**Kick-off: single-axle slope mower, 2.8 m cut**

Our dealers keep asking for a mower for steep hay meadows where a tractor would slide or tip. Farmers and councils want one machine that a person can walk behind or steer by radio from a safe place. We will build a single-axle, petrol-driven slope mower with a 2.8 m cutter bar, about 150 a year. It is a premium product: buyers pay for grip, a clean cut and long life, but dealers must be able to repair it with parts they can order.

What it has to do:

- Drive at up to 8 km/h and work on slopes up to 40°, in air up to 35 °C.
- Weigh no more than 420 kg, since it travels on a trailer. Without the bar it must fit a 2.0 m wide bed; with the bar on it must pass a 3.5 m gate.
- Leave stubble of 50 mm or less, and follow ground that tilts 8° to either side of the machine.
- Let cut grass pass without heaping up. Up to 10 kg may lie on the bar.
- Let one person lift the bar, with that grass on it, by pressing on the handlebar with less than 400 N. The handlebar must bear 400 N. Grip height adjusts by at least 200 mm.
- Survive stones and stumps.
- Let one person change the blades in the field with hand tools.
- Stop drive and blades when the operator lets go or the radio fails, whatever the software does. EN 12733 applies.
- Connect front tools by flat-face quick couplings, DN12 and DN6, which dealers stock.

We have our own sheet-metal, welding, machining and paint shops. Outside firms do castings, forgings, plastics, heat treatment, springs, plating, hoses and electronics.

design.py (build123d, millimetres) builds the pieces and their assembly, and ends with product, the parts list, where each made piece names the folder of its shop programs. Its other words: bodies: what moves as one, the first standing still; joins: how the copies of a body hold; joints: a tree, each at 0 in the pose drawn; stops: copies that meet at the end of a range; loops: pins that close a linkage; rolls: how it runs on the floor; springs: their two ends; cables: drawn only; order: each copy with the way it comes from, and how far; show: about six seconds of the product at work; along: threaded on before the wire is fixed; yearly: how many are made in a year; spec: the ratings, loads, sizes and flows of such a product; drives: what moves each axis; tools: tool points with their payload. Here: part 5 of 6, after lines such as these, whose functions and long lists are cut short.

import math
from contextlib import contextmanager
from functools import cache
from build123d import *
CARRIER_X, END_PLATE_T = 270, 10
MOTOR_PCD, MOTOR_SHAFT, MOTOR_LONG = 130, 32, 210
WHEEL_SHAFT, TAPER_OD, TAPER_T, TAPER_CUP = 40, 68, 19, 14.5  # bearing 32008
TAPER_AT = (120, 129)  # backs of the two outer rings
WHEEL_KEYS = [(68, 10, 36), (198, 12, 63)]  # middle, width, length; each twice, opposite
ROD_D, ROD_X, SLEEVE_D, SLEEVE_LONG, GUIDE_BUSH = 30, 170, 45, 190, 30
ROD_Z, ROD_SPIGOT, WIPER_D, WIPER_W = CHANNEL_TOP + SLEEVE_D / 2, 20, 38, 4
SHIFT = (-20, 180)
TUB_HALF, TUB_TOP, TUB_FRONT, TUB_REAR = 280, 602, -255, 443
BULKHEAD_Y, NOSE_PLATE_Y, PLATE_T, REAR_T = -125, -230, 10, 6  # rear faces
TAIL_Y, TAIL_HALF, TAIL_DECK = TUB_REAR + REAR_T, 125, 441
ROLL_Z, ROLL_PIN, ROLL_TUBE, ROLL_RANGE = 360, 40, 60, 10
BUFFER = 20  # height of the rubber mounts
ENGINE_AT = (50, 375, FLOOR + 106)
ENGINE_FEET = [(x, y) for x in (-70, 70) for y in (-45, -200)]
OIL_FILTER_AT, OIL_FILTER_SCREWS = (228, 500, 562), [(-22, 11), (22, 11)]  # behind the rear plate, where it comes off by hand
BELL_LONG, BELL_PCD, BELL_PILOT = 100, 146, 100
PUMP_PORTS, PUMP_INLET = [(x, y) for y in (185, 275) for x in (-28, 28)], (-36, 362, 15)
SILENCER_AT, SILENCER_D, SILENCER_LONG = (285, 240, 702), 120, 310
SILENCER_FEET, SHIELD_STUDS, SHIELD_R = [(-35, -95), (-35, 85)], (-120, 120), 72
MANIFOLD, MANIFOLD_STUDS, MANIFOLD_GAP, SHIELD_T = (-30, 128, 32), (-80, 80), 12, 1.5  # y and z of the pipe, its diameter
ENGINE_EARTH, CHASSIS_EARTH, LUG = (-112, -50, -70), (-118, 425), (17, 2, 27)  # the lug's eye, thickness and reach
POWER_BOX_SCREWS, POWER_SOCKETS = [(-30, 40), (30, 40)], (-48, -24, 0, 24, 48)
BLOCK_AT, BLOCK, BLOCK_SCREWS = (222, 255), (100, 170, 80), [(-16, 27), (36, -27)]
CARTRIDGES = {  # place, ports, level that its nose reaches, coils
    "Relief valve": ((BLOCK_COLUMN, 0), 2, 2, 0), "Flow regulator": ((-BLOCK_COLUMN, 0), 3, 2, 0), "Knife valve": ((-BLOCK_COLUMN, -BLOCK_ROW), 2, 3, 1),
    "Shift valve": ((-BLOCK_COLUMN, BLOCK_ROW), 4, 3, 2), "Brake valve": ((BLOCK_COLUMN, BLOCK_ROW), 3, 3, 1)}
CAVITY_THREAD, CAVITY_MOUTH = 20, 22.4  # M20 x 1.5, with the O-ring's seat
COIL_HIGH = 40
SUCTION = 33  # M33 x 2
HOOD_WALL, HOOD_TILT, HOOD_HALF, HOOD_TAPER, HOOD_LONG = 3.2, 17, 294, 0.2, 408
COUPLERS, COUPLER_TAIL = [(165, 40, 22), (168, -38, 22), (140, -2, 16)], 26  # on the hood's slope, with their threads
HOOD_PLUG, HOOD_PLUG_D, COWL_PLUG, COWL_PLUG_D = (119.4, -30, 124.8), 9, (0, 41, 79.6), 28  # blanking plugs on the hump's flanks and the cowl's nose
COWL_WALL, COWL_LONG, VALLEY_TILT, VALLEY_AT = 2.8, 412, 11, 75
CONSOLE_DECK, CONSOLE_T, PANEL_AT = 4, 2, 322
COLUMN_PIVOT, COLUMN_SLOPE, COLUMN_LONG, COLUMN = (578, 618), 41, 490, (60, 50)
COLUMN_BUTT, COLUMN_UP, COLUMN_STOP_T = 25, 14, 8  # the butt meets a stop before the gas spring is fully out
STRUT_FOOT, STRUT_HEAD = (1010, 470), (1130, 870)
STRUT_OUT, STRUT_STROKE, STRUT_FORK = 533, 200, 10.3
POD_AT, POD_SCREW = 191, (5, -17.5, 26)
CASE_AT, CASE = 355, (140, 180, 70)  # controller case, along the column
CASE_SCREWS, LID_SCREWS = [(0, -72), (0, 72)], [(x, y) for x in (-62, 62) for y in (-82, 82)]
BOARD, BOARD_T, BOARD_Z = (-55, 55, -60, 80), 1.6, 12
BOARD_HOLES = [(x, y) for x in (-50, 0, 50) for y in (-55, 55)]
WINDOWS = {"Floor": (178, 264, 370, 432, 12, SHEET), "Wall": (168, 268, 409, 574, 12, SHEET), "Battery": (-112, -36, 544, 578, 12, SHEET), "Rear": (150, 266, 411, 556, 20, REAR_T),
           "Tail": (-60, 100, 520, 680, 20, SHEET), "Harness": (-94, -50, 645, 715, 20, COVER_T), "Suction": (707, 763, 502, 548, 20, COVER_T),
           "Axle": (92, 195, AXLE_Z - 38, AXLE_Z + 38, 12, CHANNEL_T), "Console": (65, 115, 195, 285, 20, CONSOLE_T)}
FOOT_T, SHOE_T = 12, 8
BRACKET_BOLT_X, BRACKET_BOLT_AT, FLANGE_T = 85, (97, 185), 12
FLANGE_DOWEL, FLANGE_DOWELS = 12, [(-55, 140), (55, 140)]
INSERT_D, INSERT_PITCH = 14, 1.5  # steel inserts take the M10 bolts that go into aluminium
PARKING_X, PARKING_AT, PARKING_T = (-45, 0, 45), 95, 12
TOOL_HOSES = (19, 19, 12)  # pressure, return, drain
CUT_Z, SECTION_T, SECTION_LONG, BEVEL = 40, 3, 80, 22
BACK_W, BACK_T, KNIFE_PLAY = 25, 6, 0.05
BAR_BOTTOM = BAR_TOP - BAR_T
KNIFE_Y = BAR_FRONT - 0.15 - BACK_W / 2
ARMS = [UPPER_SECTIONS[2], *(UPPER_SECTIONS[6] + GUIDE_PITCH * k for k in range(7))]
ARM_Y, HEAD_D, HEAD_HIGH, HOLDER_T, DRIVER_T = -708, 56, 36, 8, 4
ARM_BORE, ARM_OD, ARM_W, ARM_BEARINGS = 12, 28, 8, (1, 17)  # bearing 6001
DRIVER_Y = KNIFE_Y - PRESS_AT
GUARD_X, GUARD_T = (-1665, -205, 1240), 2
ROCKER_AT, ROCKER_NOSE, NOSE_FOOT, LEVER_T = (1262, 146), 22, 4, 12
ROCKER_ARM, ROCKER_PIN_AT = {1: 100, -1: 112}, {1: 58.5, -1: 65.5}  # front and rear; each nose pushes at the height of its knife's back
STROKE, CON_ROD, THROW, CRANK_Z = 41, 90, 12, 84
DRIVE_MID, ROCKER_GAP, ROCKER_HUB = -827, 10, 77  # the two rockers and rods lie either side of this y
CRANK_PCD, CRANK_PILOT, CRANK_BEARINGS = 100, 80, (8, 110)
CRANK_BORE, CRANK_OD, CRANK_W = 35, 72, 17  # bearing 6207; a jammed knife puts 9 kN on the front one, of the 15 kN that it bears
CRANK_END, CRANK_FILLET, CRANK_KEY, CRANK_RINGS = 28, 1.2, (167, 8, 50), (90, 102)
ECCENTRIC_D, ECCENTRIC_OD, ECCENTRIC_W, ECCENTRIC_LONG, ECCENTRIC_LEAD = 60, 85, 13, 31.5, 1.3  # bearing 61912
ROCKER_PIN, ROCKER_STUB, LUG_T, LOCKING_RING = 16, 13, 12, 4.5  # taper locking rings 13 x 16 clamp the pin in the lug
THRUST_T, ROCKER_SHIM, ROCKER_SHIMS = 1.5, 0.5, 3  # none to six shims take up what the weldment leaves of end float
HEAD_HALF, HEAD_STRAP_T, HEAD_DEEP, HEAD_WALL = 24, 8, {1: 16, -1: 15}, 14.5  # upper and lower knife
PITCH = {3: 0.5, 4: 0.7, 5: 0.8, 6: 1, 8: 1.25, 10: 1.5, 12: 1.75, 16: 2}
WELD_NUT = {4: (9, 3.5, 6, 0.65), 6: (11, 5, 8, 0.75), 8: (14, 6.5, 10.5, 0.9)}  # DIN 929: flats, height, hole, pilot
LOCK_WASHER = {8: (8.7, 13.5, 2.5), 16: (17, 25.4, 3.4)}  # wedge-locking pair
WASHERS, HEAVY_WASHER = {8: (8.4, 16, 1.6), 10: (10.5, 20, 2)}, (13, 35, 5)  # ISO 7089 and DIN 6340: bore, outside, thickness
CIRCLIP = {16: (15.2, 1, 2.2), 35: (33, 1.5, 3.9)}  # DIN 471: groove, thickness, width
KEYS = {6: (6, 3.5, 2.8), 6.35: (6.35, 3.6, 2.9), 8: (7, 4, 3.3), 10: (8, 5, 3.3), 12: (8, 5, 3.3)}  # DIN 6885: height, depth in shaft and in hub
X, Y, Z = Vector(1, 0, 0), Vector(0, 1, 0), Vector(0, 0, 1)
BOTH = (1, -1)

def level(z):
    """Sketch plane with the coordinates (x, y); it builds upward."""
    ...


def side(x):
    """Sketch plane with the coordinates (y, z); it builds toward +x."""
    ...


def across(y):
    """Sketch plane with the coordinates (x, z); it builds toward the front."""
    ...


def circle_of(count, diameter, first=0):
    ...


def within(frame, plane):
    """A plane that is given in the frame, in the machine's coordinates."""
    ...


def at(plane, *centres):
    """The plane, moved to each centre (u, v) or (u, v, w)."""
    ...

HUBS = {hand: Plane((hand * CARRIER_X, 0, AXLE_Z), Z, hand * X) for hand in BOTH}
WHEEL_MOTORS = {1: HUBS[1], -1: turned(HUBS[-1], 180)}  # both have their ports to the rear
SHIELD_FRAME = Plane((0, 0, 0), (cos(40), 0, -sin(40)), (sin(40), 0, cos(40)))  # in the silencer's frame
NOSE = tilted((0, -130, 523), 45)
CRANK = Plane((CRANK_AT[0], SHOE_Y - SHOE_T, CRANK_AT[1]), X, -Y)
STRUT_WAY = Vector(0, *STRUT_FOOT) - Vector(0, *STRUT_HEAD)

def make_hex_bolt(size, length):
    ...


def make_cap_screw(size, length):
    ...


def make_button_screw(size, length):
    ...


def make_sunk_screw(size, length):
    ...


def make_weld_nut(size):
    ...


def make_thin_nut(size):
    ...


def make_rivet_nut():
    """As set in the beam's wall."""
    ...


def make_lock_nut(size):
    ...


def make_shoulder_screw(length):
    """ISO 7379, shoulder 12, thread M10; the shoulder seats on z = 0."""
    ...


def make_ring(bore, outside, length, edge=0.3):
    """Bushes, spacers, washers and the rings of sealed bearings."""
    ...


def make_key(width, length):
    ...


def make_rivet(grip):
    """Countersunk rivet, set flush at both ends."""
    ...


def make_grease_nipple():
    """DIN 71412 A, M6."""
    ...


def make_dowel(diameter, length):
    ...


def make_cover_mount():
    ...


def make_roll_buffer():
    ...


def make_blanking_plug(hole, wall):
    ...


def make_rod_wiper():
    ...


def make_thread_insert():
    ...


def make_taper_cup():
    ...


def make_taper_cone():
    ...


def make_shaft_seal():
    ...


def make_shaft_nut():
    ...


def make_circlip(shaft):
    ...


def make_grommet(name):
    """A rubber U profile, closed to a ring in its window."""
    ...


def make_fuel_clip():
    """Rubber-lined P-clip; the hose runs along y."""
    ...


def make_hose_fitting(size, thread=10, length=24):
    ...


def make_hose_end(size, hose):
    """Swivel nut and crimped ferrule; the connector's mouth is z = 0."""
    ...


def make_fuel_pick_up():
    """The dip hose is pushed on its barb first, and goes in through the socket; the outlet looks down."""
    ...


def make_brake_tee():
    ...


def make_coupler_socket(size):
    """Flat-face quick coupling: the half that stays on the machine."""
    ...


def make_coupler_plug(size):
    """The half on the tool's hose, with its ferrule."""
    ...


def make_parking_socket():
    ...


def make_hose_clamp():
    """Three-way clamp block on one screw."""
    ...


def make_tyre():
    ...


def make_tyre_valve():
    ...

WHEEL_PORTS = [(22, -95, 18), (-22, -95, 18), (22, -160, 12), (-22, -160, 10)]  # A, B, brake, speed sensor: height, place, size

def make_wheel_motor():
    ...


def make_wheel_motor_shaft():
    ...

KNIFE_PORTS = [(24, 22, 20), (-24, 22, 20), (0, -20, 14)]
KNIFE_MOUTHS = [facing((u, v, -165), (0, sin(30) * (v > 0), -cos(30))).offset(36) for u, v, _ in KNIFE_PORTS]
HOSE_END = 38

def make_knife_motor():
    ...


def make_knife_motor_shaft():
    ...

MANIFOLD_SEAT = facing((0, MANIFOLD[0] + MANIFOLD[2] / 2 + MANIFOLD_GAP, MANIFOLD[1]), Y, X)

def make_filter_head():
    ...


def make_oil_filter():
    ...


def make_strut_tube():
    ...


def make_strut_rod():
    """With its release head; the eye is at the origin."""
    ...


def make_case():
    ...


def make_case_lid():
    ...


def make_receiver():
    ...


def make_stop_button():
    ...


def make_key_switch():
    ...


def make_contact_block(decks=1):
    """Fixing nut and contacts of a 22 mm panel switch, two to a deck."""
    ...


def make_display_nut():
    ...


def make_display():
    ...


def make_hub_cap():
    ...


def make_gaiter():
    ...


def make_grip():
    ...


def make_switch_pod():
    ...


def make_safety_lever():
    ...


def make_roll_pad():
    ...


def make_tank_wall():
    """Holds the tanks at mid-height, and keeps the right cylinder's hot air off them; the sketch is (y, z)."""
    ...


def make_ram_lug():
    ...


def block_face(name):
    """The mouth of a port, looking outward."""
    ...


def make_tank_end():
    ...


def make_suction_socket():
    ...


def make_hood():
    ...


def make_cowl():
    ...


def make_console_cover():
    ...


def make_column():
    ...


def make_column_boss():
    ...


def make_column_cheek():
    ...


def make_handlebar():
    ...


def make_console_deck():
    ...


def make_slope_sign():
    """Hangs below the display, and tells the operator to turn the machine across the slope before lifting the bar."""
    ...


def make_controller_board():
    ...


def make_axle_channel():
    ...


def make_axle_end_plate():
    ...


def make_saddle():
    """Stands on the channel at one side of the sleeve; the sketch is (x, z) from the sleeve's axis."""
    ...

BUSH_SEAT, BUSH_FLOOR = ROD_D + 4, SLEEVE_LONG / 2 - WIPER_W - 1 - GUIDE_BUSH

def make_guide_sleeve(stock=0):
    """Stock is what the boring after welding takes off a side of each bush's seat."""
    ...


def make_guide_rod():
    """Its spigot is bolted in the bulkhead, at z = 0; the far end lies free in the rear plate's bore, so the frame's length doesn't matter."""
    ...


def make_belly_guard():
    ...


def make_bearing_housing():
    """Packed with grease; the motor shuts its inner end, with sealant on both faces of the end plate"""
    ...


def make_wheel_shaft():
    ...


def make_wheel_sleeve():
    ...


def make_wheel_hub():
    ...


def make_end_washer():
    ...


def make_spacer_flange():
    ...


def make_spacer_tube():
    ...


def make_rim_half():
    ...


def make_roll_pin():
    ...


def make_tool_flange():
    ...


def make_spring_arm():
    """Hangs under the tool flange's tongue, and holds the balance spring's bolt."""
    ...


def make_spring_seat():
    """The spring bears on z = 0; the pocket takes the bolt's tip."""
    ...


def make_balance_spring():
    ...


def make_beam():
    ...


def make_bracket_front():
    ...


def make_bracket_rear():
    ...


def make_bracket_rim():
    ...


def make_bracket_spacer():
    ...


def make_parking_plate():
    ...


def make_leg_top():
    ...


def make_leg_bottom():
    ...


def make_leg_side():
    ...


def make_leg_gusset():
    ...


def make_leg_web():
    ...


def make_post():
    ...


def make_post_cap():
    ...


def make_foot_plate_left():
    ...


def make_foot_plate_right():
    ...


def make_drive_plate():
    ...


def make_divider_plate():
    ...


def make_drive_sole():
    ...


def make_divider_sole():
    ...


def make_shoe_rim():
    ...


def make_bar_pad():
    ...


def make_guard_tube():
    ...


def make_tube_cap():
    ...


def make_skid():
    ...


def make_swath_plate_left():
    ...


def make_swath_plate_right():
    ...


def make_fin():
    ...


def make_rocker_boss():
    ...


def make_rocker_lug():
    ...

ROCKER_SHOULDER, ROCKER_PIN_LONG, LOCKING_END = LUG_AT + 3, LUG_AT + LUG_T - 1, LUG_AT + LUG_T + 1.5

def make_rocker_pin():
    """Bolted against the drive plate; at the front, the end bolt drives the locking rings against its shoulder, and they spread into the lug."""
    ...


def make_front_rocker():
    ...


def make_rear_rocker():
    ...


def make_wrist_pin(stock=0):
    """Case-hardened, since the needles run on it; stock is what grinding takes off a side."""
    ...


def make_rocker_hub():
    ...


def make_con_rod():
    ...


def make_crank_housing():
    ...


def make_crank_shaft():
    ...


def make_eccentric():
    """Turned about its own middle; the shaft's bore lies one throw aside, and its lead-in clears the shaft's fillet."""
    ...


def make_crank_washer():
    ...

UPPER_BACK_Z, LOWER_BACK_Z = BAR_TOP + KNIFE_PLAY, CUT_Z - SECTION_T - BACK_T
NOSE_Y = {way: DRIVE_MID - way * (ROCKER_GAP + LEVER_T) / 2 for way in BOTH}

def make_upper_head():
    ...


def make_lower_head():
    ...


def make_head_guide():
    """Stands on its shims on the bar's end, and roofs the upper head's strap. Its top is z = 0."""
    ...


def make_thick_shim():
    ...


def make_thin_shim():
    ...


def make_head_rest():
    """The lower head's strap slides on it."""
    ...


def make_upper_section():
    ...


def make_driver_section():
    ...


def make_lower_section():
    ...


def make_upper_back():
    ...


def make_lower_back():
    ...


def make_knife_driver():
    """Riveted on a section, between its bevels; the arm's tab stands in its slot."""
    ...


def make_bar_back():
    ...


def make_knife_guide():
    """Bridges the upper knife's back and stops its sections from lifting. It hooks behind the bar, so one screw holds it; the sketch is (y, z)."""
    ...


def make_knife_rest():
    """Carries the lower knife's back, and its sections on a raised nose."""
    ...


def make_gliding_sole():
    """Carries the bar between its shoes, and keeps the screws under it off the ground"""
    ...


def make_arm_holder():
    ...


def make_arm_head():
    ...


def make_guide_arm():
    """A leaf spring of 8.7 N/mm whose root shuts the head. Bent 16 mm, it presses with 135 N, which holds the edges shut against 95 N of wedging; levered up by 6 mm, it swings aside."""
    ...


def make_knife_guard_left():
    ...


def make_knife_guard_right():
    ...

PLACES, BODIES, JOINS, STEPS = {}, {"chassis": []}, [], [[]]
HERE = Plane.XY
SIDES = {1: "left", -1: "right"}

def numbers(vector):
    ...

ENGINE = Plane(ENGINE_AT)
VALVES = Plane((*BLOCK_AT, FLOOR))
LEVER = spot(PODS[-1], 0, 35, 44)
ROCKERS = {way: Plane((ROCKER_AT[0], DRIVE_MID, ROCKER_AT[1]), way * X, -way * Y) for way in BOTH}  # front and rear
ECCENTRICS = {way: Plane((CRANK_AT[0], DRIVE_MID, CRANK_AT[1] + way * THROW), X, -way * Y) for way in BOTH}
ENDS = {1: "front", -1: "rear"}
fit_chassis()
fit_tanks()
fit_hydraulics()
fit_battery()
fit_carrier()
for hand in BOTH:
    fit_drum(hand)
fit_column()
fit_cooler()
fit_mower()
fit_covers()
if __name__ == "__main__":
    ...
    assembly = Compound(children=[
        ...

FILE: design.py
        *[place * piece for piece in [make_tool_flange()] for place in PLACES["Tool flange"]],  # Tool flange
        *[place * piece for piece in [make_roll_pin()] for place in PLACES["Roll pin"]],  # Roll pin
        *[place * piece for piece in [make_spring_arm()] for place in PLACES["Spring arm"]],  # Spring arm
        *[place * piece for piece in [make_spring_seat()] for place in PLACES["Spring seat"]],  # Spring seat
        *[place * piece for piece in [make_balance_spring()] for place in PLACES["Balance spring"]],  # Balance spring
        *[place * piece for piece in [make_thin_nut(12)] for place in PLACES["Thin nut M12"]],  # Thin nut M12
        *[place * piece for piece in [make_hex_bolt(12, 60)] for place in PLACES["Bolt M12x60"]],  # Bolt M12x60
        *[place * piece for piece in [make_roll_buffer()] for place in PLACES["Roll buffer"]],  # Roll buffer
        *[place * piece for piece in [make_end_washer()] for place in PLACES["End washer"]],  # End washer
        *[place * piece for piece in [make_ring(*LOCK_WASHER[16])] for place in PLACES["Lock washer M16"]],  # Lock washer M16
        *[place * piece for piece in [make_hex_bolt(16, 35)] for place in PLACES["Bolt M16x35"]],  # Bolt M16x35
        *[place * piece for piece in [make_axle_channel()] for place in PLACES["Axle channel"]],  # Axle channel
        *[place * piece for piece in [make_ram_lug()] for place in PLACES["Ram lug"]],  # Ram lug
        *[place * piece for piece in [make_axle_end_plate()] for place in PLACES["Axle end plate"]],  # Axle end plate
        *[place * piece for piece in [make_saddle()] for place in PLACES["Saddle"]],  # Saddle
        *[place * piece for piece in [make_guide_sleeve()] for place in PLACES["Guide sleeve"]],  # Guide sleeve
        *[place * piece for piece in [make_ring(ROD_D + 0.04, BUSH_SEAT, GUIDE_BUSH)] for place in PLACES["Guide bush"]],  # Guide bush
        *[place * piece for piece in [make_guide_rod()] for place in PLACES["Guide rod"]],  # Guide rod
        *[place * piece for piece in [make_grommet("Axle")] for place in PLACES["Axle grommet"]],  # Axle grommet
        *[place * piece for piece in [make_wheel_motor()] for place in PLACES["Wheel motor"]],  # Wheel motor
        *[place * piece for piece in [make_wheel_motor_shaft()] for place in PLACES["Wheel motor shaft"]],  # Wheel motor shaft
        *[place * piece for piece in [make_bearing_housing()] for place in PLACES["Bearing housing"]],  # Bearing housing
        *[place * piece for piece in [make_taper_cup()] for place in PLACES["Wheel bearing outer ring"]],  # Wheel bearing outer ring
        *[place * piece for piece in [make_taper_cone()] for place in PLACES["Wheel bearing inner ring"]],  # Wheel bearing inner ring
        *[place * piece for piece in [make_wheel_shaft()] for place in PLACES["Wheel shaft"]],  # Wheel shaft
        *[place * piece for piece in [make_key(10, 36)] for place in PLACES["Key 10x36"]],  # Key 10x36
        *[place * piece for piece in [make_shaft_nut()] for place in PLACES["Shaft nut"]],  # Shaft nut
        *[place * piece for piece in [make_shaft_seal()] for place in PLACES["Shaft seal"]],  # Shaft seal
        *[place * piece for piece in [make_wheel_sleeve()] for place in PLACES["Wheel sleeve"]],  # Wheel sleeve
        *[place * piece for piece in [make_cap_screw(12, 40)] for place in PLACES["Cap screw M12x40"]],  # Cap screw M12x40
        *[place * piece for piece in [make_belly_guard()] for place in PLACES["Belly guard"]],  # Belly guard
        *[place * piece for piece in [make_hex_bolt(12, 30)] for place in PLACES["Bolt M12x30"]],  # Bolt M12x30
        *[place * piece for piece in [make_hex_bolt(16, 60)] for place in PLACES["Bolt M16x60"]],  # Bolt M16x60
        *[place * piece for piece in [make_lock_nut(16)] for place in PLACES["Lock nut M16"]],  # Lock nut M16
        *[place * piece for piece in [make_wheel_hub()] for place in PLACES["Wheel hub"]],  # Wheel hub
        *[place * piece for piece in [make_tyre()] for place in PLACES["Spiked tyre"]],  # Spiked tyre
        *[place * piece for piece in [make_rim_half()] for place in PLACES["Rim half"]],  # Rim half
        *[place * piece for piece in [make_tyre_valve()] for place in PLACES["Tyre valve"]],  # Tyre valve
        *[place * piece for piece in [make_hex_bolt(8, 20)] for place in PLACES["Bolt M8x20"]],  # Bolt M8x20
        *[place * piece for piece in [make_ring(*WASHERS[8], 0.1)] for place in PLACES["Washer M8"]],  # Washer M8
        *[place * piece for piece in [make_lock_nut(8)] for place in PLACES["Lock nut M8"]],  # Lock nut M8
        *[place * piece for piece in [make_spacer_tube()] for place in PLACES["Spacer tube"]],  # Spacer tube
        *[place * piece for piece in [make_spacer_flange()] for place in PLACES["Spacer flange"]],  # Spacer flange
        *[place * piece for piece in [make_cap_screw(12, 30)] for place in PLACES["Cap screw M12x30"]],  # Cap screw M12x30
        *[place * piece for piece in [make_hex_bolt(12, 25)] for place in PLACES["Bolt M12x25"]],  # Bolt M12x25
        *[place * piece for piece in [make_hub_cap()] for place in PLACES["Hub cap"]],  # Hub cap
        *[place * piece for piece in [make_column()] for place in PLACES["Column"]],  # Column
        *[place * piece for piece in [make_column_boss()] for place in PLACES["Column boss"]],  # Column boss
        *[place * piece for piece in [make_column_cheek()] for place in PLACES["Column cheek"]],  # Column cheek
        *[place * piece for piece in [make_handlebar()] for place in PLACES["Handlebar"]],  # Handlebar
        *[place * piece for piece in [make_console_deck()] for place in PLACES["Console deck"]],  # Console deck
        *[place * piece for piece in [make_slope_sign()] for place in PLACES["Slope sign"]],  # Slope sign
        *[place * piece for piece in [make_weld_nut(4)] for place in PLACES["Weld nut M4"]],  # Weld nut M4
        *[place * piece for piece in [make_gaiter()] for place in PLACES["Gaiter"]],  # Gaiter
        *[place * piece for piece in [make_switch_pod()] for place in PLACES["Switch pod"]],  # Switch pod
        *[place * piece for piece in [make_cap_screw(5, 16)] for place in PLACES["Cap screw M5x16"]],  # Cap screw M5x16
        *[place * piece for piece in [make_grip()] for place in PLACES["Grip"]],  # Grip
        *[place * piece for piece in [make_safety_lever()] for place in PLACES["Safety lever"]],  # Safety lever
        *[place * piece for piece in [make_grommet("Console")] for place in PLACES["Console grommet"]],  # Console grommet
        *[place * piece for piece in [make_receiver()] for place in PLACES["Radio receiver"]],  # Radio receiver
        *[place * piece for piece in [make_button_screw(4, 10)] for place in PLACES["Button screw M4x10"]],  # Button screw M4x10
        *[place * piece for piece in [make_stop_button()] for place in PLACES["Stop button"]],  # Stop button
        *[place * piece for piece in [make_contact_block()] for place in PLACES["Contact block"]],  # Contact block
        *[place * piece for piece in [make_display()] for place in PLACES["Display"]],  # Display
        *[place * piece for piece in [make_display_nut()] for place in PLACES["Display nut"]],  # Display nut
        *[place * piece for piece in [make_key_switch()] for place in PLACES["Key switch"]],  # Key switch
        *[place * piece for piece in [make_contact_block(2)] for place in PLACES["Key contacts"]],  # Key contacts
        *[place * piece for piece in [make_console_cover()] for place in PLACES["Console cover"]],  # Console cover
        *[place * piece for piece in [make_button_screw(4, 8)] for place in PLACES["Button screw M4x8"]],  # Button screw M4x8
        *[place * piece for piece in [make_case()] for place in PLACES["Controller case"]],  # Controller case
        *[place * piece for piece in [make_controller_board()] for place in PLACES["Controller board"]],  # Controller board
        *[place * piece for piece in [make_cap_screw(3, 8)] for place in PLACES["Cap screw M3x8"]],  # Cap screw M3x8
        *[place * piece for piece in [make_case_lid()] for place in PLACES["Controller lid"]],  # Controller lid
        *[place * piece for piece in [make_cap_screw(4, 16)] for place in PLACES["Cap screw M4x16"]],  # Cap screw M4x16
        *[place * piece for piece in [make_hex_bolt(16, 100)] for place in PLACES["Bolt M16x100"]],  # Bolt M16x100
        *[place * piece for piece in [make_strut_tube()] for place in PLACES["Strut tube"]],  # Strut tube
        *[place * piece for piece in [make_strut_rod()] for place in PLACES["Strut rod"]],  # Strut rod
        *[place * piece for piece in [make_ring(8.4, 14, 24.8)] for place in PLACES["Strut spacer"]],  # Strut spacer
        *[place * piece for piece in [make_hex_bolt(8, 80)] for place in PLACES["Bolt M8x80"]],  # Bolt M8x80
        *[place * piece for piece in [make_hex_bolt(8, 40)] for place in PLACES["Bolt M8x40"]],  # Bolt M8x40
        *[place * piece for piece in [make_bar_back()] for place in PLACES["Bar back"]],  # Bar back
        *[place * piece for piece in [make_knife_rest()] for place in PLACES["Knife rest"]],  # Knife rest
        *[place * piece for piece in [make_lower_back()] for place in PLACES["Lower back"]],  # Lower back
        *[place * piece for piece in [make_lower_head()] for place in PLACES["Lower head"]],  # Lower head
        *[place * piece for piece in [make_lower_section()] for place in PLACES["Lower section"]],  # Lower section
        *[place * piece for piece in [make_rivet(SECTION_T + BACK_T)] for place in PLACES["Rivet"]],  # Rivet
        *[place * piece for piece in [make_upper_back()] for place in PLACES["Upper back"]],  # Upper back
        *[place * piece for piece in [make_upper_head()] for place in PLACES["Upper head"]],  # Upper head
        *[place * piece for piece in [make_upper_section()] for place in PLACES["Upper section"]],  # Upper section
        *[place * piece for piece in [make_driver_section()] for place in PLACES["Driver section"]],  # Driver section
        *[place * piece for piece in [make_knife_driver()] for place in PLACES["Knife driver"]],  # Knife driver

        *[place * piece for piece in [make_rivet(SECTION_T + DRIVER_T)] for place in PLACES["Short rivet"]],  # Short rivet
        *[place * piece for piece in [make_rivet(BACK_T + HEAD_STRAP_T)] for place in PLACES["Long rivet"]],  # Long rivet
        *[place * piece for piece in [make_knife_guide()] for place in PLACES["Knife guide"]],  # Knife guide
        *[place * piece for piece in [make_arm_holder()] for place in PLACES["Arm holder"]],  # Arm holder
        *[place * piece for piece in [make_ring(*LOCK_WASHER[8])] for place in PLACES["Lock washer M8"]],  # Lock washer M8
        *[place * piece for piece in [make_hex_bolt(8, 25)] for place in PLACES["Bolt M8x25"]],  # Bolt M8x25
        *[place * piece for piece in [make_arm_head()] for place in PLACES["Arm head"]],  # Arm head
        *[place * piece for piece in [make_guide_arm()] for place in PLACES["Guide arm"]],  # Guide arm
        *[place * piece for piece in [make_thin_nut(10)] for place in PLACES["Thin nut M10"]],  # Thin nut M10
        *[place * piece for piece in [make_drive_sole()] for place in PLACES["Drive sole"]],  # Drive sole
        *[place * piece for piece in [make_drive_plate()] for place in PLACES["Drive plate"]],  # Drive plate
        *[place * piece for piece in [make_bar_pad()] for place in PLACES["Bar pad"]],  # Bar pad
        *[place * piece for piece in [make_guard_tube()] for place in PLACES["Guard tube"]],  # Guard tube
        *[place * piece for piece in [make_tube_cap()] for place in PLACES["Tube cap"]],  # Tube cap
        *[place * piece for piece in [make_shoe_rim()] for place in PLACES["Shoe rim"]],  # Shoe rim
        *[place * piece for piece in [make_rocker_boss()] for place in PLACES["Rocker boss"]],  # Rocker boss
        *[place * piece for piece in [make_rocker_lug()] for place in PLACES["Rocker lug"]],  # Rocker lug
        *[place * piece for piece in [make_skid()] for place in PLACES["Skid"]],  # Skid
        *[place * piece for piece in [make_hex_bolt(10, 25)] for place in PLACES["Bolt M10x25"]],  # Bolt M10x25
        *[place * piece for piece in [make_divider_sole()] for place in PLACES["Divider sole"]],  # Divider sole
        *[place * piece for piece in [make_divider_plate()] for place in PLACES["Divider plate"]],  # Divider plate
        *[place * piece for piece in [make_beam()] for place in PLACES["Beam"]],  # Beam
        *[place * piece for piece in [make_bracket_rear()] for place in PLACES["Bracket rear"]],  # Bracket rear
        *[place * piece for piece in [make_bracket_rim()] for place in PLACES["Bracket rim"]],  # Bracket rim
        *[place * piece for piece in [make_bracket_spacer()] for place in PLACES["Bracket spacer"]],  # Bracket spacer
        *[place * piece for piece in [make_bracket_front()] for place in PLACES["Bracket front"]],  # Bracket front
        *[place * piece for piece in [make_parking_plate()] for place in PLACES["Parking plate"]],  # Parking plate
        *[place * piece for piece in [make_leg_side()] for place in PLACES["Leg side"]],  # Leg side
        *[place * piece for piece in [make_leg_top()] for place in PLACES["Leg top"]],  # Leg top
        *[place * piece for piece in [make_leg_bottom()] for place in PLACES["Leg bottom"]],  # Leg bottom
        *[place * piece for piece in [make_leg_gusset()] for place in PLACES["Leg gusset"]],  # Leg gusset
        *[place * piece for piece in [make_leg_web()] for place in PLACES["Leg web"]],  # Leg web
        *[place * piece for piece in [make_post()] for place in PLACES["Post"]],  # Post
        *[place * piece for piece in [make_post_cap()] for place in PLACES["Post cap"]],  # Post cap
        *[place * piece for piece in [make_foot_plate_left()] for place in PLACES["Foot plate left"]],  # Foot plate left
        *[place * piece for piece in [make_foot_plate_right()] for place in PLACES["Foot plate right"]],  # Foot plate right
        *[place * piece for piece in [make_parking_socket()] for place in PLACES["Parking socket"]],  # Parking socket
        *[place * piece for piece in [make_rivet_nut()] for place in PLACES["Rivet nut"]],  # Rivet nut
        *[place * piece for piece in [make_hose_clamp()] for place in PLACES["Hose clamp"]],  # Hose clamp
        *[place * piece for piece in [make_cap_screw(6, 40)] for place in PLACES["Cap screw M6x40"]],  # Cap screw M6x40
        *[place * piece for piece in [make_swath_plate_left()] for place in PLACES["Swath plate left"]],  # Swath plate left
        *[place * piece for piece in [make_fin()] for place in PLACES["Fin"]],  # Fin
        *[place * piece for piece in [make_button_screw(8, 20)] for place in PLACES["Button screw M8x20"]],  # Button screw M8x20
        *[place * piece for piece in [make_ring(*WASHERS[10], 0.1)] for place in PLACES["Washer M10"]],  # Washer M10
        *[place * piece for piece in [make_swath_plate_right()] for place in PLACES["Swath plate right"]],  # Swath plate right
        *[place * piece for piece in [make_knife_motor()] for place in PLACES["Knife motor"]],  # Knife motor
        *[place * piece for piece in [make_knife_motor_shaft()] for place in PLACES["Knife motor shaft"]],  # Knife motor shaft
        *[place * piece for piece in [make_hose_end(20, TOOL_HOSES[0])] for place in PLACES["Hose end M20"]],  # Hose end M20
        *[place * piece for piece in [make_hose_end(14, TOOL_HOSES[2])] for place in PLACES["Hose end M14"]],  # Hose end M14
        *[place * piece for piece in [make_crank_housing()] for place in PLACES["Crank housing"]],  # Crank housing
        *[place * piece for piece in [make_ring(47.6, CRANK_OD, CRANK_W)] for place in PLACES["Crank bearing outer ring"]],  # Crank bearing outer ring
        *[place * piece for piece in [make_ring(CRANK_BORE, 47, CRANK_W)] for place in PLACES["Crank bearing inner ring"]],  # Crank bearing inner ring
        *[place * piece for piece in [make_crank_shaft()] for place in PLACES["Crank shaft"]],  # Crank shaft
        *[place * piece for piece in [make_circlip(CRANK_BORE)] for place in PLACES["Circlip 35"]],  # Circlip 35
        *[place * piece for piece in [make_key(*CRANK_KEY[1:])] for place in PLACES["Key 8x50"]],  # Key 8x50
        *[place * piece for piece in [make_cap_screw(8, 30)] for place in PLACES["Cap screw M8x30"]],  # Cap screw M8x30
        *[place * piece for piece in [make_con_rod()] for place in PLACES["Con rod"]],  # Con rod
        *[place * piece for piece in [make_ring(16.04, 22, 12)] for place in PLACES["Needle bush"]],  # Needle bush
        *[place * piece for piece in [make_ring(72.6, ECCENTRIC_OD, ECCENTRIC_W)] for place in PLACES["Big end outer ring"]],  # Big end outer ring
        *[place * piece for piece in [make_ring(ECCENTRIC_D, 72.5, ECCENTRIC_W)] for place in PLACES["Big end inner ring"]],  # Big end inner ring
        *[place * piece for piece in [make_eccentric()] for place in PLACES["Eccentric"]],  # Eccentric
        *[place * piece for piece in [make_rocker_hub()] for place in PLACES["Rocker hub"]],  # Rocker hub
        *[place * piece for piece in [make_ring(16, 18, 20)] for place in PLACES["Rocker bush"]],  # Rocker bush
        *[place * piece for piece in [make_wrist_pin()] for place in PLACES["Wrist pin"]],  # Wrist pin
        *[place * piece for piece in [make_ring(16.1, 30, THRUST_T, 0.1)] for place in PLACES["Thrust washer"]],  # Thrust washer
        *[place * piece for piece in [make_crank_washer()] for place in PLACES["Crank washer"]],  # Crank washer
        *[place * piece for piece in [make_circlip(16)] for place in PLACES["Circlip 16"]],  # Circlip 16
        *[place * piece for piece in [make_rocker_pin()] for place in PLACES["Rocker pin"]],  # Rocker pin
        *[place * piece for piece in [make_ring(16.1, 22, ROCKER_SHIM, 0.05)] for place in PLACES["Rocker shim"]],  # Rocker shim
        *[place * piece for piece in [make_ring(ROCKER_STUB - 0.02, ROCKER_PIN, LOCKING_RING, 0.1)] for place in PLACES["Locking rings"]],  # Locking rings
        *[place * piece for piece in [make_ring(ROCKER_STUB + 0.1, ROCKER_PIN - 0.1, LOCKING_END - ROCKER_SHOULDER - LOCKING_RING, 0.1)] for place in PLACES["Pressure ring"]],  # Pressure ring
        *[place * piece for piece in [make_knife_guard_left()] for place in PLACES["Knife guard left"]],  # Knife guard left
        *[place * piece for piece in [make_knife_guard_right()] for place in PLACES["Knife guard right"]],  # Knife guard right
        *[place * piece for piece in [make_hex_bolt(10, 90)] for place in PLACES["Bolt M10x90"]],  # Bolt M10x90
        *[place * piece for piece in [make_coupler_socket(22)] for place in PLACES["Coupler socket M22"]],  # Coupler socket M22
        *[place * piece for piece in [make_thin_nut(22)] for place in PLACES["Bulkhead nut M22"]],  # Bulkhead nut M22
        *[place * piece for piece in [make_coupler_socket(16)] for place in PLACES["Coupler socket M16"]],  # Coupler socket M16
        *[place * piece for piece in [make_thin_nut(16)] for place in PLACES["Bulkhead nut M16"]],  # Bulkhead nut M16
        *[place * piece for piece in [make_cover_mount()] for place in PLACES["Cover mount"]],  # Cover mount
        *[place * piece for piece in [make_front_rocker()] for place in PLACES["Front rocker"]],  # Front rocker
        *[place * piece for piece in [make_rear_rocker()] for place in PLACES["Rear rocker"]],  # Rear rocker
        *[place * piece for piece in [make_sunk_screw(6, 10)] for place in PLACES["Sunk screw M6x10"]],  # Sunk screw M6x10
        *[place * piece for piece in [make_shoulder_screw(25)] for place in PLACES["Shoulder screw 12x25"]],  # Shoulder screw 12x25
        *[place * piece for piece in [make_rivet(SECTION_T + BACK_T + HEAD_STRAP_T)] for place in PLACES["Head rivet"]],  # Head rivet
        *[place * piece for piece in [make_grease_nipple()] for place in PLACES["Grease nipple"]],  # Grease nipple
        *[place * piece for piece in [make_gliding_sole()] for place in PLACES["Gliding sole"]],  # Gliding sole
        *[place * piece for piece in [make_button_screw(8, 16)] for place in PLACES["Button screw M8x16"]],  # Button screw M8x16
        *[place * piece for piece in [make_button_screw(8, 30)] for place in PLACES["Button screw M8x30"]],  # Button screw M8x30
        *[place * piece for piece in [make_ring(12.1, 17, ARM_BEARINGS[0], 0.1)] for place in PLACES["Shim washer"]],  # Shim washer
        *[place * piece for piece in [make_ring(12.1, 17, ARM_BEARINGS[1] - ARM_BEARINGS[0] - ARM_W)] for place in PLACES["Arm spacer"]],  # Arm spacer
        *[place * piece for piece in [make_ring(18.4, ARM_OD, ARM_W)] for place in PLACES["Arm bearing outer ring"]],  # Arm bearing outer ring
        *[place * piece for piece in [make_ring(ARM_BORE, 18.2, ARM_W)] for place in PLACES["Arm bearing inner ring"]],  # Arm bearing inner ring
        *[place * piece for piece in [make_head_guide()] for place in PLACES["Head guide"]],  # Head guide
        *[place * piece for piece in [make_thick_shim()] for place in PLACES["Thick shim"]],  # Thick shim
        *[place * piece for piece in [make_thin_shim()] for place in PLACES["Thin shim"]],  # Thin shim
        *[place * piece for piece in [make_head_rest()] for place in PLACES["Head rest"]],  # Head rest
        *[place * piece for piece in [make_hex_bolt(10, 45)] for place in PLACES["Bolt M10x45"]],  # Bolt M10x45
        *[place * piece for piece in [make_ring(8.4, 24, 2, 0.1)] for place in PLACES["Large washer M8"]],  # Large washer M8
        *[place * piece for piece in [make_tank_end()] for place in PLACES["Tank end"]],  # Tank end
        *[place * piece for piece in [make_suction_socket()] for place in PLACES["Suction socket"]],  # Suction socket
        *[place * piece for piece in [make_hose_fitting(SUCTION, 16, 34)] for place in PLACES["Hose fitting M33"]],  # Hose fitting M33
        *[place * piece for piece in [make_fuel_pick_up()] for place in PLACES["Fuel pick-up"]],  # Fuel pick-up
        *[place * piece for piece in [make_fuel_clip()] for place in PLACES["Fuel clip"]],  # Fuel clip
        *[place * piece for piece in [make_tank_wall()] for place in PLACES["Tank wall"]],  # Tank wall
        *[place * piece for piece in [make_roll_pad()] for place in PLACES["Roll pad"]],  # Roll pad
        *[place * piece for piece in [make_filter_head()] for place in PLACES["Filter head"]],  # Filter head
        *[place * piece for piece in [make_oil_filter()] for place in PLACES["Oil filter"]],  # Oil filter
        *[place * piece for piece in [make_dowel(FLANGE_DOWEL, 2 * FLANGE_T)] for place in PLACES["Dowel"]],  # Dowel
        *[place * piece for piece in [make_key(12, 63)] for place in PLACES["Key 12x63"]],  # Key 12x63
        *[place * piece for piece in [make_rod_wiper()] for place in PLACES["Rod wiper"]],  # Rod wiper
        *[place * piece for piece in [make_brake_tee()] for place in PLACES["Brake tee"]],  # Brake tee
        *[place * piece for piece in [make_button_screw(6, 16)] for place in PLACES["Button screw M6x16"]],  # Button screw M6x16
        *[place * piece for piece in [make_ring(*HEAVY_WASHER)] for place in PLACES["Heavy washer M12"]],  # Heavy washer M12
        *[place * piece for piece in [make_ring(6.7, 11, 1, 0.1)] for place in PLACES["Bonded seal"]],  # Bonded seal
        *[place * piece for piece in [make_thread_insert()] for place in PLACES["Thread insert"]],  # Thread insert
        *[place * piece for piece in [make_blanking_plug(HOOD_PLUG_D, HOOD_WALL)] for place in PLACES["Hood plug"]],  # Hood plug
        *[place * piece for piece in [make_blanking_plug(COWL_PLUG_D, COWL_WALL)] for place in PLACES["Cowl plug"]],  # Cowl plug
        *[place * piece for piece in [make_hood()] for place in PLACES["Hood"]],  # Hood
        *[place * piece for piece in [make_ring(6.4, 18, 2)] for place in PLACES["Cover washer"]],  # Cover washer
        *[place * piece for piece in [make_cowl()] for place in PLACES["Cowl"]],  # Cowl
        *[place * piece for piece in [make_coupler_plug(22)] for place in PLACES["Coupler plug M22"]],  # Coupler plug M22
        *[place * piece for piece in [make_coupler_plug(16)] for place in PLACES["Coupler plug M16"]],  # Coupler plug M16
    ])


# ---------------------------------------------------------------- product

S235, S355, SHAFT_STEEL, SHEET_ALLOY, BAR_ALLOY = "mild steel S235", "structural steel S355", "alloy steel 42CrMo4", "aluminium 5052-H32", "aluminium 6061-T6"
BLACK, ZINC = "black paint", "zinc steel"
MADE = [
    (S235, BLACK, "Front wall, Tank wall, Tail plate, Nose bracket, Cowl bracket, Belly guard, Console deck, Shoe rim, Guard tube"),
    (S355, BLACK, "Tub, Keel, Nose keel, Tail, Anchor lug, Pump cover, Column stop, Column, Handlebar, Axle channel, Tool flange, Spring arm, Spring seat"),
    (S355, BLACK, "Tube cap, Battery stop, Prow plate, Bulkhead, Nose plate, Roll pad, Roll tube, Rear plate, Strut lug, Ram lug, Column lug, Column boss, Column cheek, Axle end plate, Saddle, Guide sleeve, Spacer tube, Spacer flange, "
                  "Drive plate, Divider plate, Drive sole, Divider sole, Bar pad, Rocker boss, Rocker lug, Bar back, Arm holder, Arm head"),
    (S235, ZINC, "Battery strap, End washer, Crank washer"),
    ("PVC", "#e5301c plastic", "Knife guard left, Knife guard right"),
    (S355, ZINC, "Crank housing, Rocker hub, Con rod, Eccentric"),
    ("steel C45", ZINC, "Wheel hub, Knife rest, Knife guide, Head guide, Front rocker, Rear rocker, Upper head, Lower head"),
    ("steel C45", "blackened steel", "Knife driver, Guide arm"),
    ("steel C45", BLACK, "Upper back, Lower back"),
    (SHAFT_STEEL, "steel", "Wheel shaft, Wheel sleeve, Crank shaft"),
    (SHAFT_STEEL, BLACK, "Roll pin"),
    ("spring steel", BLACK, "Balance spring"),
    ("case-hardening steel 16MnCr5", "steel", "Wrist pin"),
    ("hardened shaft steel", "chrome", "Guide rod, Rocker pin"),
    ("tool steel O1", "blackened steel", "Upper section, Driver section, Lower section"),
    ("stainless steel 304", "stainless steel", "Swath plate left, Swath plate right, Manifold shield, Thick shim, Thin shim, Slope sign"),
    ("stainless steel 304", "dark grey paint", "Heat shield, End shield"),
    ("wear steel 450 HB", BLACK, "Fin, Skid, Gliding sole"),
    ("wear steel 450 HB", "steel", "Head rest"),
    (SHEET_ALLOY, "aluminium", "Fuel tank inner, Fuel tank outer, Oil tank inner, Oil tank outer, Tank front, Tank end, Tank rear, Tank baffle, Rim half, Bracket front, Bracket rear, Bracket rim, "
                               "Parking plate, Leg side, Leg top, Leg bottom, Leg gusset, Leg web, Post cap, Foot plate left, Foot plate right"),
    (BAR_ALLOY, "aluminium", "Tank foot, Tank socket, Suction socket, Filler neck, Bell housing, Valve block, Bearing housing, Beam, Post, Bracket spacer"),
    ("ASA", "#f2620f plastic", "Hood, Console cover"),
    ("ASA", "black plastic", "Cowl"),
    ("FR4", "green plastic", "Controller board")]
SCREWS = {"Bolt": "ISO4017", "Cap screw": "ISO4762", "Button screw": "ISO7380", "Sunk screw": "ISO10642", "Lock nut": "ISO7040", "Thin nut": "ISO4035", "Washer": "ISO7089"}


def threads(plane, centres, size, depth, pitch=None, male=False):
    """Threads that run from the plane along its normal."""
    return [{"male": male, "d": size, "pitch": pitch or PITCH[size], "from": numbers(p.origin), "to": numbers(p.offset(depth).origin)} for p in at(plane, *centres)]


def stud(size, depth, pitch=None, z=0):
    return threads(level(z), [(0, 0)], size, -depth, pitch, male=True)


def bore(size, z, depth, pitch=None):
    return threads(level(z), [(0, 0)], size, depth, pitch)


def unit(name, finish, grams, *tapped_holes, material=None, **words):
    return {"bought": name, "finish": finish, "grams": grams, **({"threads": sum(tapped_holes, [])} if tapped_holes else {}), **({"material": material} if material else {}), **words}


ENGINE_NAME = "V-twin petrol engine 627 cm3 17 kW with electronic throttle and choke on CAN, fuel pump, chaff screen, remote oil filter adapter, electric start and 12 V 20 A charging coil"
PUMP_NAME = "tandem axial piston pump 2 x 7 cm3 with 12 V swash control, cross-line reliefs, charge pump and gear pump 8 cm3, SAE A"
WHEEL_MOTOR_NAME = "orbital hydraulic motor 200 cm3 with spring brake and speed sensor, all ports on one side"
KNIFE_MOTOR_NAME = "hydraulic gear motor 25 cm3 with run-down valve"
RAM_NAME = "hydraulic cylinder 32/20 x 200, double acting, with load-holding valve and position sensor"
STRUT_NAME = "lockable gas spring 10/28 with release lever, stroke 200, 150 N, locks 3 kN"
POD_NAME = "handlebar switch pod with proportional thumb ring, four keys and spring-return safety lever, IP67"
CASE_NAME = "die-cast enclosure 140 x 180 x 78 with five glands for 21 leads and a breather plug, IP66"
COUPLINGS = {16: ("flat-face quick coupling DN6, M16 x 1.5", 110), 22: ("flat-face quick coupling DN12, M22 x 1.5", 200)}
BUSH = lambda size, grams: unit(f"composite plain bush {size}", "bronze", grams, material="steel")
BOUGHT = {
    "Engine block": unit(ENGINE_NAME, "aluminium", 30700, threads(across(0), circle_of(4, BELL_PCD, 45), 8, 18), threads(level(-106), ENGINE_FEET, 10, 22),
                         threads(side(ENGINE_EARTH[0]), [ENGINE_EARTH[1:]], 8, 18), threads(MANIFOLD_SEAT, [(x, 0) for x in MANIFOLD_STUDS], 6, -12)),
    "Engine cowling": unit(ENGINE_NAME, "black plastic", 3000),
    "Engine crankshaft": unit(ENGINE_NAME, "steel", 1300),
    "Silencer": unit("silencer for a 627 cm3 V-twin", "dark grey paint", 3200, threads(level(TUB_TOP + SHIELD_T - SILENCER_AT[2]), SILENCER_FEET, 8, 20),
                     threads(SHIELD_FRAME.offset(SHIELD_R), [(0, y) for y in SHIELD_STUDS], 6, -12)),
    "Jaw coupling": unit("elastic jaw coupling size 28, bores 25.4 and 20 with keyways", "steel", 1100),
    "Pump stack": unit(PUMP_NAME, "dark grey paint", 13700),
    "Pump shaft": unit(PUMP_NAME, "steel", 800),
    "Filter head": unit("remote oil filter head 3/4-16 UNF, with two M8 holes", "aluminium", 450, threads(across(TAIL_Y - OIL_FILTER_AT[1]), OIL_FILTER_SCREWS, 8, -14), stud(19.05, 12, 1.588)),
    "Oil filter": unit("spin-on oil filter 68 x 85, 3/4-16 UNF", BLACK, 250, bore(19.05, 0, -14, 1.588)),
    "Oil cooler": unit("oil cooler 190 x 170 x 63 with chaff screen, 12 V 80 W fan and thermostat", "dark grey paint", 3200),
    "Tilt sensor": unit("two-axis CAN inclinometer 12 V 0.5 W, IP67", "black plastic", 120),
    "Earth lug": unit("tinned copper cable lug 16 mm2, M8", ZINC, 9, material="copper"), "Toothed washer": unit("serrated washer DIN 6798 A, 8.4 x 15", ZINC, 1),
    "Sight glass": unit("oil sight glass M18 x 1.5 with seal", "brass", 30, stud(18, 10, 1.5)),
    "Oil sender": unit("oil temperature sender with low-level switch, 5 V, M18 x 1.5 with seal", "brass", 70, stud(18, 10, 1.5)),
    "Drain plug": unit("magnetic drain plug M18 x 1.5 with seal", ZINC, 40, stud(18, 10, 1.5)),
    **{name: unit(f"{sold} cartridge, M20 x 1.5 with O-ring", "black plastic" if CARTRIDGES[name][3] else ZINC, grams, stud(CAVITY_THREAD, 10, 1.5, -2)) for name, sold, grams in [
        ("Relief valve", "180 bar relief valve", 110), ("Flow regulator", "2 l/min priority flow regulator", 120), ("Knife valve", "12 V 18 W 2/2 normally open solenoid valve", 280),
        ("Shift valve", "12 V 18 W 4/3 tandem-centre solenoid valve", 480), ("Brake valve", "12 V 18 W 3/2 solenoid valve", 300)]},
    "Screw plug": unit("taper screw plug DIN 906, M10 x 1, precoated with sealant", ZINC, 4, stud(10, 8, 1)),
    "Hose fitting M12": unit("hose connector M12 x 1.5 with captive seal", ZINC, 30, stud(12, 10, 1.5)),
    "Hose fitting M18": unit("hose connector M18 x 1.5 with captive seal", ZINC, 60, stud(18, 10, 1.5)),
    "Hose fitting M33": unit("suction connector M33 x 2 with captive seal, bore 23", ZINC, 220, stud(SUCTION, 16, 2)),
    "Fuel pick-up": unit("elbow tank pick-up M18 x 1.5 with seal, fuel tap, anti-siphon valve, two hose barbs and a weighted strainer", ZINC, 90, stud(18, 10, 1.5)),
    "Brake tee": unit("hose tee M12 x 1.5 with mounting foot", ZINC, 240),
    "Thread insert": unit("stainless thread insert M10, M14 x 1.5 outside, 12 long", "stainless steel", 6, stud(INSERT_D, FOOT_T, INSERT_PITCH), bore(10, 0, -FOOT_T)),
    "Dowel": {"bought": "ISO2338 12x24", "finish": "steel"},
    "Bonded seal": unit("bonded sealing washer M6, 6.7 x 11 x 1", ZINC, 0.4),
    "Rod wiper": unit("steel-cased rod wiper 30 x 38 x 4", "black rubber", 6, material="rubber NBR"),
    "Hood plug": unit("blanking plug for a 9 mm hole", "black rubber", 1, material="rubber"), "Cowl plug": unit("blanking plug for a 28 mm hole", "black rubber", 6, material="rubber"),
    **{f"Coupler socket M{size}": unit(name, ZINC, grams, stud(size, COUPLER_TAIL, 1.5)) for size, (name, grams) in COUPLINGS.items()},
    **{f"Coupler plug M{size}": unit(name, ZINC, grams) for size, (name, grams) in COUPLINGS.items()},
    **{f"Bulkhead nut M{size}": unit(f"bulkhead lock nut ISO 8434-1, M{size} x 1.5", ZINC, grams, bore(size, 0, high, 1.5)) for size, high, grams in [(16, 6, 10), (22, 7, 22)]},
    "Parking socket": unit("parking socket for quick couplings, M12", ZINC, 150, stud(12, PARKING_T)),
    "Hose clamp": unit("three-way hose clamp", "black plastic", 30, material="PP"),
    "Filler cap": unit("vented filler cap M48 x 2", "aluminium", 60, bore(48, -14, 14, 2)),
    "Return filter": unit("tank-top return filter with breather, filler lid and clogging gauge, M48 x 2", "aluminium", 600, bore(48, -14, 14, 2)),
    "Battery": unit("sealed lead battery 12 V 18 Ah", "black plastic", 5500),
    "Power box": unit("fuse and relay box 12 V 40 A, IP66", "black plastic", 700, threads(level(0), POWER_BOX_SCREWS, 6, 12)),
    "Ram barrel": unit(RAM_NAME, BLACK, 2000),
    "Ram rod": unit(RAM_NAME, "chrome", 950),
    "Wheel motor": unit(WHEEL_MOTOR_NAME, BLACK, 11000, threads(level(-END_PLATE_T), circle_of(4, MOTOR_PCD, 45), 12, -15)),
    "Wheel motor shaft": unit(WHEEL_MOTOR_NAME, "steel", 980),
    "Wheel bearing outer ring": unit("taper roller bearing 32008", "steel", 90),
    "Wheel bearing inner ring": unit("taper roller bearing 32008", "steel", 180),
    "Shaft nut": unit("self-locking slotted nut KM8, M40 x 1.5", "steel", 85, bore(40, 0, 9, 1.5)),
    "Shaft seal": unit("rotary shaft seal 50 x 72 x 8", "black rubber", 25, material="rubber NBR"),
    "Spiked tyre": unit("spiked slope tyre 22 x 11.5 - 10 with inner tube", "black rubber", 8500, material="rubber"),
    "Tyre valve": unit("tube valve TR13", "black rubber", 12, material="rubber"),
    "Guide bush": BUSH("30 x 34 x 30", 45), "Roll bush": BUSH("40 x 44 x 40", 80), "Rocker bush": BUSH("16 x 18 x 20", 8),
    "Thrust washer": unit("composite thrust washer 16 x 30 x 1.5", "bronze", 6, material="steel"),
    "Roll buffer": unit("rubber buffer 50 x 30, M10, 1400 N", "black rubber", 120, stud(10, 28), material="rubber NR"),
    "Cover mount": unit("rubber mount 20 x 20, M6", "black rubber", 16, stud(6, 10), bore(6, BUFFER, -9), material="rubber NR"),
    "Cover washer": unit("rubber washer 6.4 x 18 x 2", "black rubber", 1, material="rubber NBR"),
    "Strut tube": unit(STRUT_NAME, BLACK, 500), "Strut rod": unit(STRUT_NAME, "chrome", 220),
    "Strut spacer": unit("spacer sleeve 8.4 x 14 x 25", ZINC, 19),
    "Hub cap": unit("ribbed tube plug 70", "black plastic", 20, material="LDPE"),
    "Gaiter": unit("rubber bellows 22 x 140", "black rubber", 70, material="rubber NBR"),
    "Grip": unit("handlebar grip 22 x 124", "black rubber", 60, material="rubber"),
    "Switch pod": unit(POD_NAME, "black plastic", 140, threads(side(-0.75), [POD_SCREW[1:]], 5, -13)), "Safety lever": unit(POD_NAME, "red plastic", 20),
    "Stop button": unit("emergency stop button 22 mm", "red plastic", 35, stud(22, 13, 1)),
    "Key switch": unit("key switch 22 mm, off, walk, radio, start", "black plastic", 50, stud(22, 13, 1)),
    "Contact block": unit("contact block with fixing nut, 2 x 10 A", "black plastic", 30, bore(22, -CONSOLE_T, -11, 1)),
    "Key contacts": unit("cam contact block with fixing nut, 4 x 10 A: main relay, starter, walk, radio; break before make", "black plastic", 50, bore(22, -CONSOLE_T, -11, 1)),
    "Display": unit("round CAN display 52 mm, 12 V 1 W", "black plastic", 120, stud(52, 20, 1.5)),
    "Display nut": unit("ring nut M52 x 1.5", "black plastic", 8, bore(52, -CONSOLE_T, -8, 1.5)),
    "Radio receiver": unit("radio remote receiver 2.4 GHz with CAN and a safety contact, 12 V 1 W", "black plastic", 130),
    "Controller case": unit(CASE_NAME, BLACK, 700, threads(level(CASE[2]), LID_SCREWS, 4, -14), threads(level(BOARD_Z), BOARD_HOLES, 3, -8)),
    "Controller lid": unit(CASE_NAME, BLACK, 250),
    "Knife motor": unit(KNIFE_MOTOR_NAME, BLACK, 4200, threads(level(-SHOE_T), circle_of(4, CRANK_PCD, 45), 8, -14),
                        *(threads(mouth, [(0, 0)], size, -8, 1.5, male=True) for mouth, (*_, size) in zip(KNIFE_MOUTHS, KNIFE_PORTS))),
    **{f"Hose end M{size}": unit(f"crimped hose end with swivel nut M{size} x 1.5", ZINC, 4 * size, bore(size, 0, -7, 1.5)) for size in (14, 20)},
    "Knife motor shaft": unit(KNIFE_MOTOR_NAME, "steel", 360),
    "Crank bearing outer ring": unit("ball bearing 6207-2RS C3, 35 x 72 x 17", "steel", 180), "Crank bearing inner ring": unit("ball bearing 6207-2RS C3, 35 x 72 x 17", "steel", 110),
    "Big end outer ring": unit("ball bearing 61912-2RS C3, 60 x 85 x 13", "steel", 120), "Big end inner ring": unit("ball bearing 61912-2RS C3, 60 x 85 x 13", "steel", 80),
    "Arm bearing outer ring": unit("ball bearing 6001-2RS, 12 x 28 x 8", "steel", 14), "Arm bearing inner ring": unit("ball bearing 6001-2RS, 12 x 28 x 8", "steel", 8),
    "Arm spacer": unit("spacer sleeve 12 x 17 x 8", "steel", 7), "Shim washer": unit("shim washer 12 x 17 x 1", "steel", 1),
    "Grease nipple": unit("grease nipple DIN 71412 A, M6", ZINC, 3, stud(6, 5.5)),
    "Large washer M8": unit("large washer ISO 7093, 8.4 x 24 x 2", ZINC, 6), "Heavy washer M12": unit("hardened heavy washer DIN 6340, 13 x 35 x 5", "blackened steel", 32),
    "Needle bush": unit("drawn cup needle bearing HK1612", "steel", 12),
    "Rocker shim": unit("shim washer DIN 988, 16 x 22 x 0.5", "steel", 0.7),
    "Locking rings": unit("pair of taper locking rings 13 x 16 x 4.5", "steel", 2), "Pressure ring": unit("spacer sleeve for locking rings, 13 x 16 x 6", "steel", 3),
    **{f"Circlip {d}": unit(f"circlip DIN 471, {d} x {t}", "blackened steel", d // 12, material="spring steel", flexible=True) for d, (_, t, _) in CIRCLIP.items()},
    "Shoulder screw 12x25": unit("shoulder screw ISO 7379, 12 x 25, M10", "blackened steel", 52, stud(10, 16)),
    **{f"Weld nut M{size}": unit(f"hexagon weld nut DIN 929, M{size}", BLACK, round(size ** 3 / 90, 1), bore(size, -pilot, pilot + high), material="steel") for size, (_, high, _, pilot) in WELD_NUT.items()},
    **{f"Lock washer M{size}": unit(f"wedge-locking washer pair DIN 25201 for M{size}", ZINC, size * size // 40) for size in LOCK_WASHER},
    "Rivet nut": unit("stainless blind rivet nut M6, hole 9", "stainless steel", 4, bore(6, -6.5, -6.5), set=True),
    **{f"{name} grommet": unit(f"rubber U edging for {t} mm sheet, closed to a ring {right - left} x {top - bottom}", "black rubber", round((right - left + top - bottom) * 0.07), material="rubber NBR")
       for name, (left, right, bottom, top, _, t) in WINDOWS.items()},
    "Fuel clip": unit("rubber-lined P-clip DIN 3016 for an 8 mm hose, M8", ZINC, 8),
    **{f"Key {w}x{n}": unit(f"parallel key DIN 6885 A {w} x {KEYS[w][0]} x {n}", "steel", round(w * KEYS[w][0] * n * 0.0075)) for _, w, n in [*WHEEL_KEYS, CRANK_KEY]},
    **{name: unit(f"countersunk rivet DIN 661, 5 x {long}", "steel", long // 6, set=True) for name, long in [("Short rivet", 10), ("Rivet", 12), ("Long rivet", 18), ("Head rivet", 20)]}}
CUT_THREADS = {"Wheel shaft": stud(WHEEL_SHAFT, 13, 1.5, TAPER_AT[0] - TAPER_T), "Filler neck": stud(48, 18, 2, 30)}

PIECES = {name: {"folder": name.lower().replace(" ", "_"), "material": material, "finish": finish} for material, finish, names in MADE for name in names.split(", ")} | BOUGHT
PIECES |= {name: {"bought": f"{SCREWS[kind]} {size}", "finish": ZINC} for name in PLACES for kind, _, size in [name.rpartition(" ")] if kind in SCREWS}
for name, cut in CUT_THREADS.items():
    PIECES[name]["threads"] = cut


def joint(name, kind, on, place, axis, travel=None, moves=None, **words):
    return {"name": name, "type": kind, "on": on, "moves": moves or name, "at": numbers(Vector(place)), "axis": numbers(axis), **({"range": list(travel)} if travel else {}), **words}


def opening(strut):
    """The angle at the column's pivot between the ends of a strut of this length."""
    a, b = math.dist(STRUT_HEAD, COLUMN_PIVOT), math.dist(STRUT_FOOT, COLUMN_PIVOT)
    return math.degrees(math.acos((a * a + b * b - strut ** 2) / (2 * a * b)))


PIN_AT = {way: ROCKERS[way].from_local_coords((0, -ROCKER_PIN_AT[way], ECCENTRIC_LONG - ECCENTRIC_W / 2)) for way in BOTH}
KNIVES = {1: "upper knife", -1: "lower knife"}
STRUT_LONG, GUARD_TRAVEL = STRUT_WAY.length, GUARD_X[2] - GUARD_X[0]
COLUMN_DOWN = math.trunc(10 * (opening(STRUT_OUT - STRUT_STROKE) - opening(STRUT_LONG))) / 10

JOINTS = [
    joint("axle shift", "slide", "chassis", (0, 0, ROD_Z), Y, SHIFT, "carrier"),
    *(joint(f"{SIDES[hand]} drum", "hinge", "carrier", HUBS[hand].offset(TAPER_AT[0]).origin, X) for hand in BOTH),
    joint("engine shaft", "hinge", "chassis", ENGINE_AT, Y),
    joint("portal roll", "hinge", "chassis", (0, NOSE_PLATE_Y, ROLL_Z), Y, (-ROLL_RANGE, ROLL_RANGE), "portal", holds_by="load"),  # the skids follow uneven ground
    joint("crank", "hinge", "portal", CRANK.offset(CRANK_BEARINGS[1]).origin, Y),
    *(joint(f"{ENDS[way]} rod", "hinge", "crank", ECCENTRICS[way].offset(ECCENTRIC_LONG - ECCENTRIC_W / 2).origin, Y) for way in BOTH),
    *(joint(f"{ENDS[way]} rocker", "hinge", "portal", ROCKERS[way].offset(ROCKER_HUB / 2).origin, Y) for way in BOTH),
    *(joint(KNIVES[way], "slide", "portal", (0, KNIFE_Y, CUT_Z), X, (-STROKE / 2 - 2, STROKE / 2 + 2)) for way in BOTH),
    *(joint(f"guide arm {k}", "hinge", "portal", (x, ARM_Y, BAR_BOTTOM + 13), Z) for k, x in enumerate(ARMS, 1)),
    joint("column", "hinge", "chassis", (0, *COLUMN_PIVOT), X, (COLUMN_DOWN, COLUMN_UP), holds_by=["Strut tube-1", "Strut rod-1"]),
    joint("strut tube", "hinge", "column", (0, *STRUT_HEAD), X),
    joint("strut rod", "slide", "strut tube", (0, *STRUT_FOOT), STRUT_WAY.normalized(), (round(STRUT_OUT - STRUT_STROKE - STRUT_LONG, 1), round(STRUT_OUT - STRUT_LONG, 1))),
    joint("safety lever", "hinge", "column", LEVER.origin, LEVER.x_dir, (0, 30), holds_by="hand"),
    joint("right guard", "slide", "portal", (GUARD_X[0], -885, CUT_Z), -X, (0, GUARD_TRAVEL), loose=True),
    joint("left guard", "slide", "portal", (GUARD_X[1], -885, CUT_Z), -X, (0, GUARD_TRAVEL), loose=True, after={"right guard": GUARD_TRAVEL})]
LOOPS = [
    *({"between": [f"{ENDS[way]} rod", f"{ENDS[way]} rocker"], "at": numbers(PIN_AT[way]), "axis": numbers(Y)} for way in BOTH),
    *({"between": [KNIVES[way], f"{ENDS[way]} rocker"], "type": "slot", "at": [ROCKER_AT[0], NOSE_Y[way], ROCKER_AT[1] - ROCKER_ARM[way]], "axis": numbers(Y), "along": numbers(Z)} for way in BOTH),
    *({"between": ["upper knife", f"guide arm {k}"], "type": "slot", "at": [x, DRIVER_Y, UPPER_BACK_Z + DRIVER_T / 2], "axis": numbers(Z), "along": numbers(Y)} for k, x in enumerate(ARMS, 1)),
    {"between": ["chassis", "strut rod"], "at": [0, *STRUT_FOOT], "axis": numbers(X)}]


def port(frame, place, out, on="chassis"):
    """Where a hose or lead leaves a unit, and which way; both in the unit's frame."""
    return on, frame.from_local_coords(place), frame.from_local_coords(out) - frame.origin


def via(*places, on="chassis", frame=HERE, heading=None):
    return [(on, frame.from_local_coords(place), heading) for place in places]


def line(diameter, start, way, end, finish="black rubber"):
    """A hose or lead from one port to another; between them it follows the way's points."""
    stations = [start, *way, (end[0], end[1], -end[2])]
    heading = lambda k: (stations[k][1] - stations[k - 1][1]).normalized()
    through = [[on, numbers(p), numbers((heading(k) + heading(k + 1) if out is None else out).normalized())] for k, (on, p, out) in enumerate(stations)]
    return {"d": diameter, "finish": finish, "through": through}


def block_port(name):
    return port(within(VALVES, block_face(name)), Z * 24, Z)


def coil(name, k=0):
    (u, v), *_ = CARTRIDGES[name]
    return port(VALVES, (u, v + 34, BLOCK[2] + 28 + k * COIL_HIGH), Y)


def motor_port(hand, k):
    u, v, _ = WHEEL_PORTS[k]
    return port(WHEEL_MOTORS[hand], (u, -66, v), -Y, "carrier")


def pump_port(k):
    return port(ENGINE, (*PUMP_PORTS[k], -66), -Z)


def coupler_port(k, way):
    return port(NOSE, (*COUPLERS[k][:2], (145 if way > 0 else -COUPLER_TAIL) - BUFFER), way * Z)


def knife_port(k):
    return port(within(CRANK, KNIFE_MOUTHS[k]), Z * HOSE_END, Z, "portal")
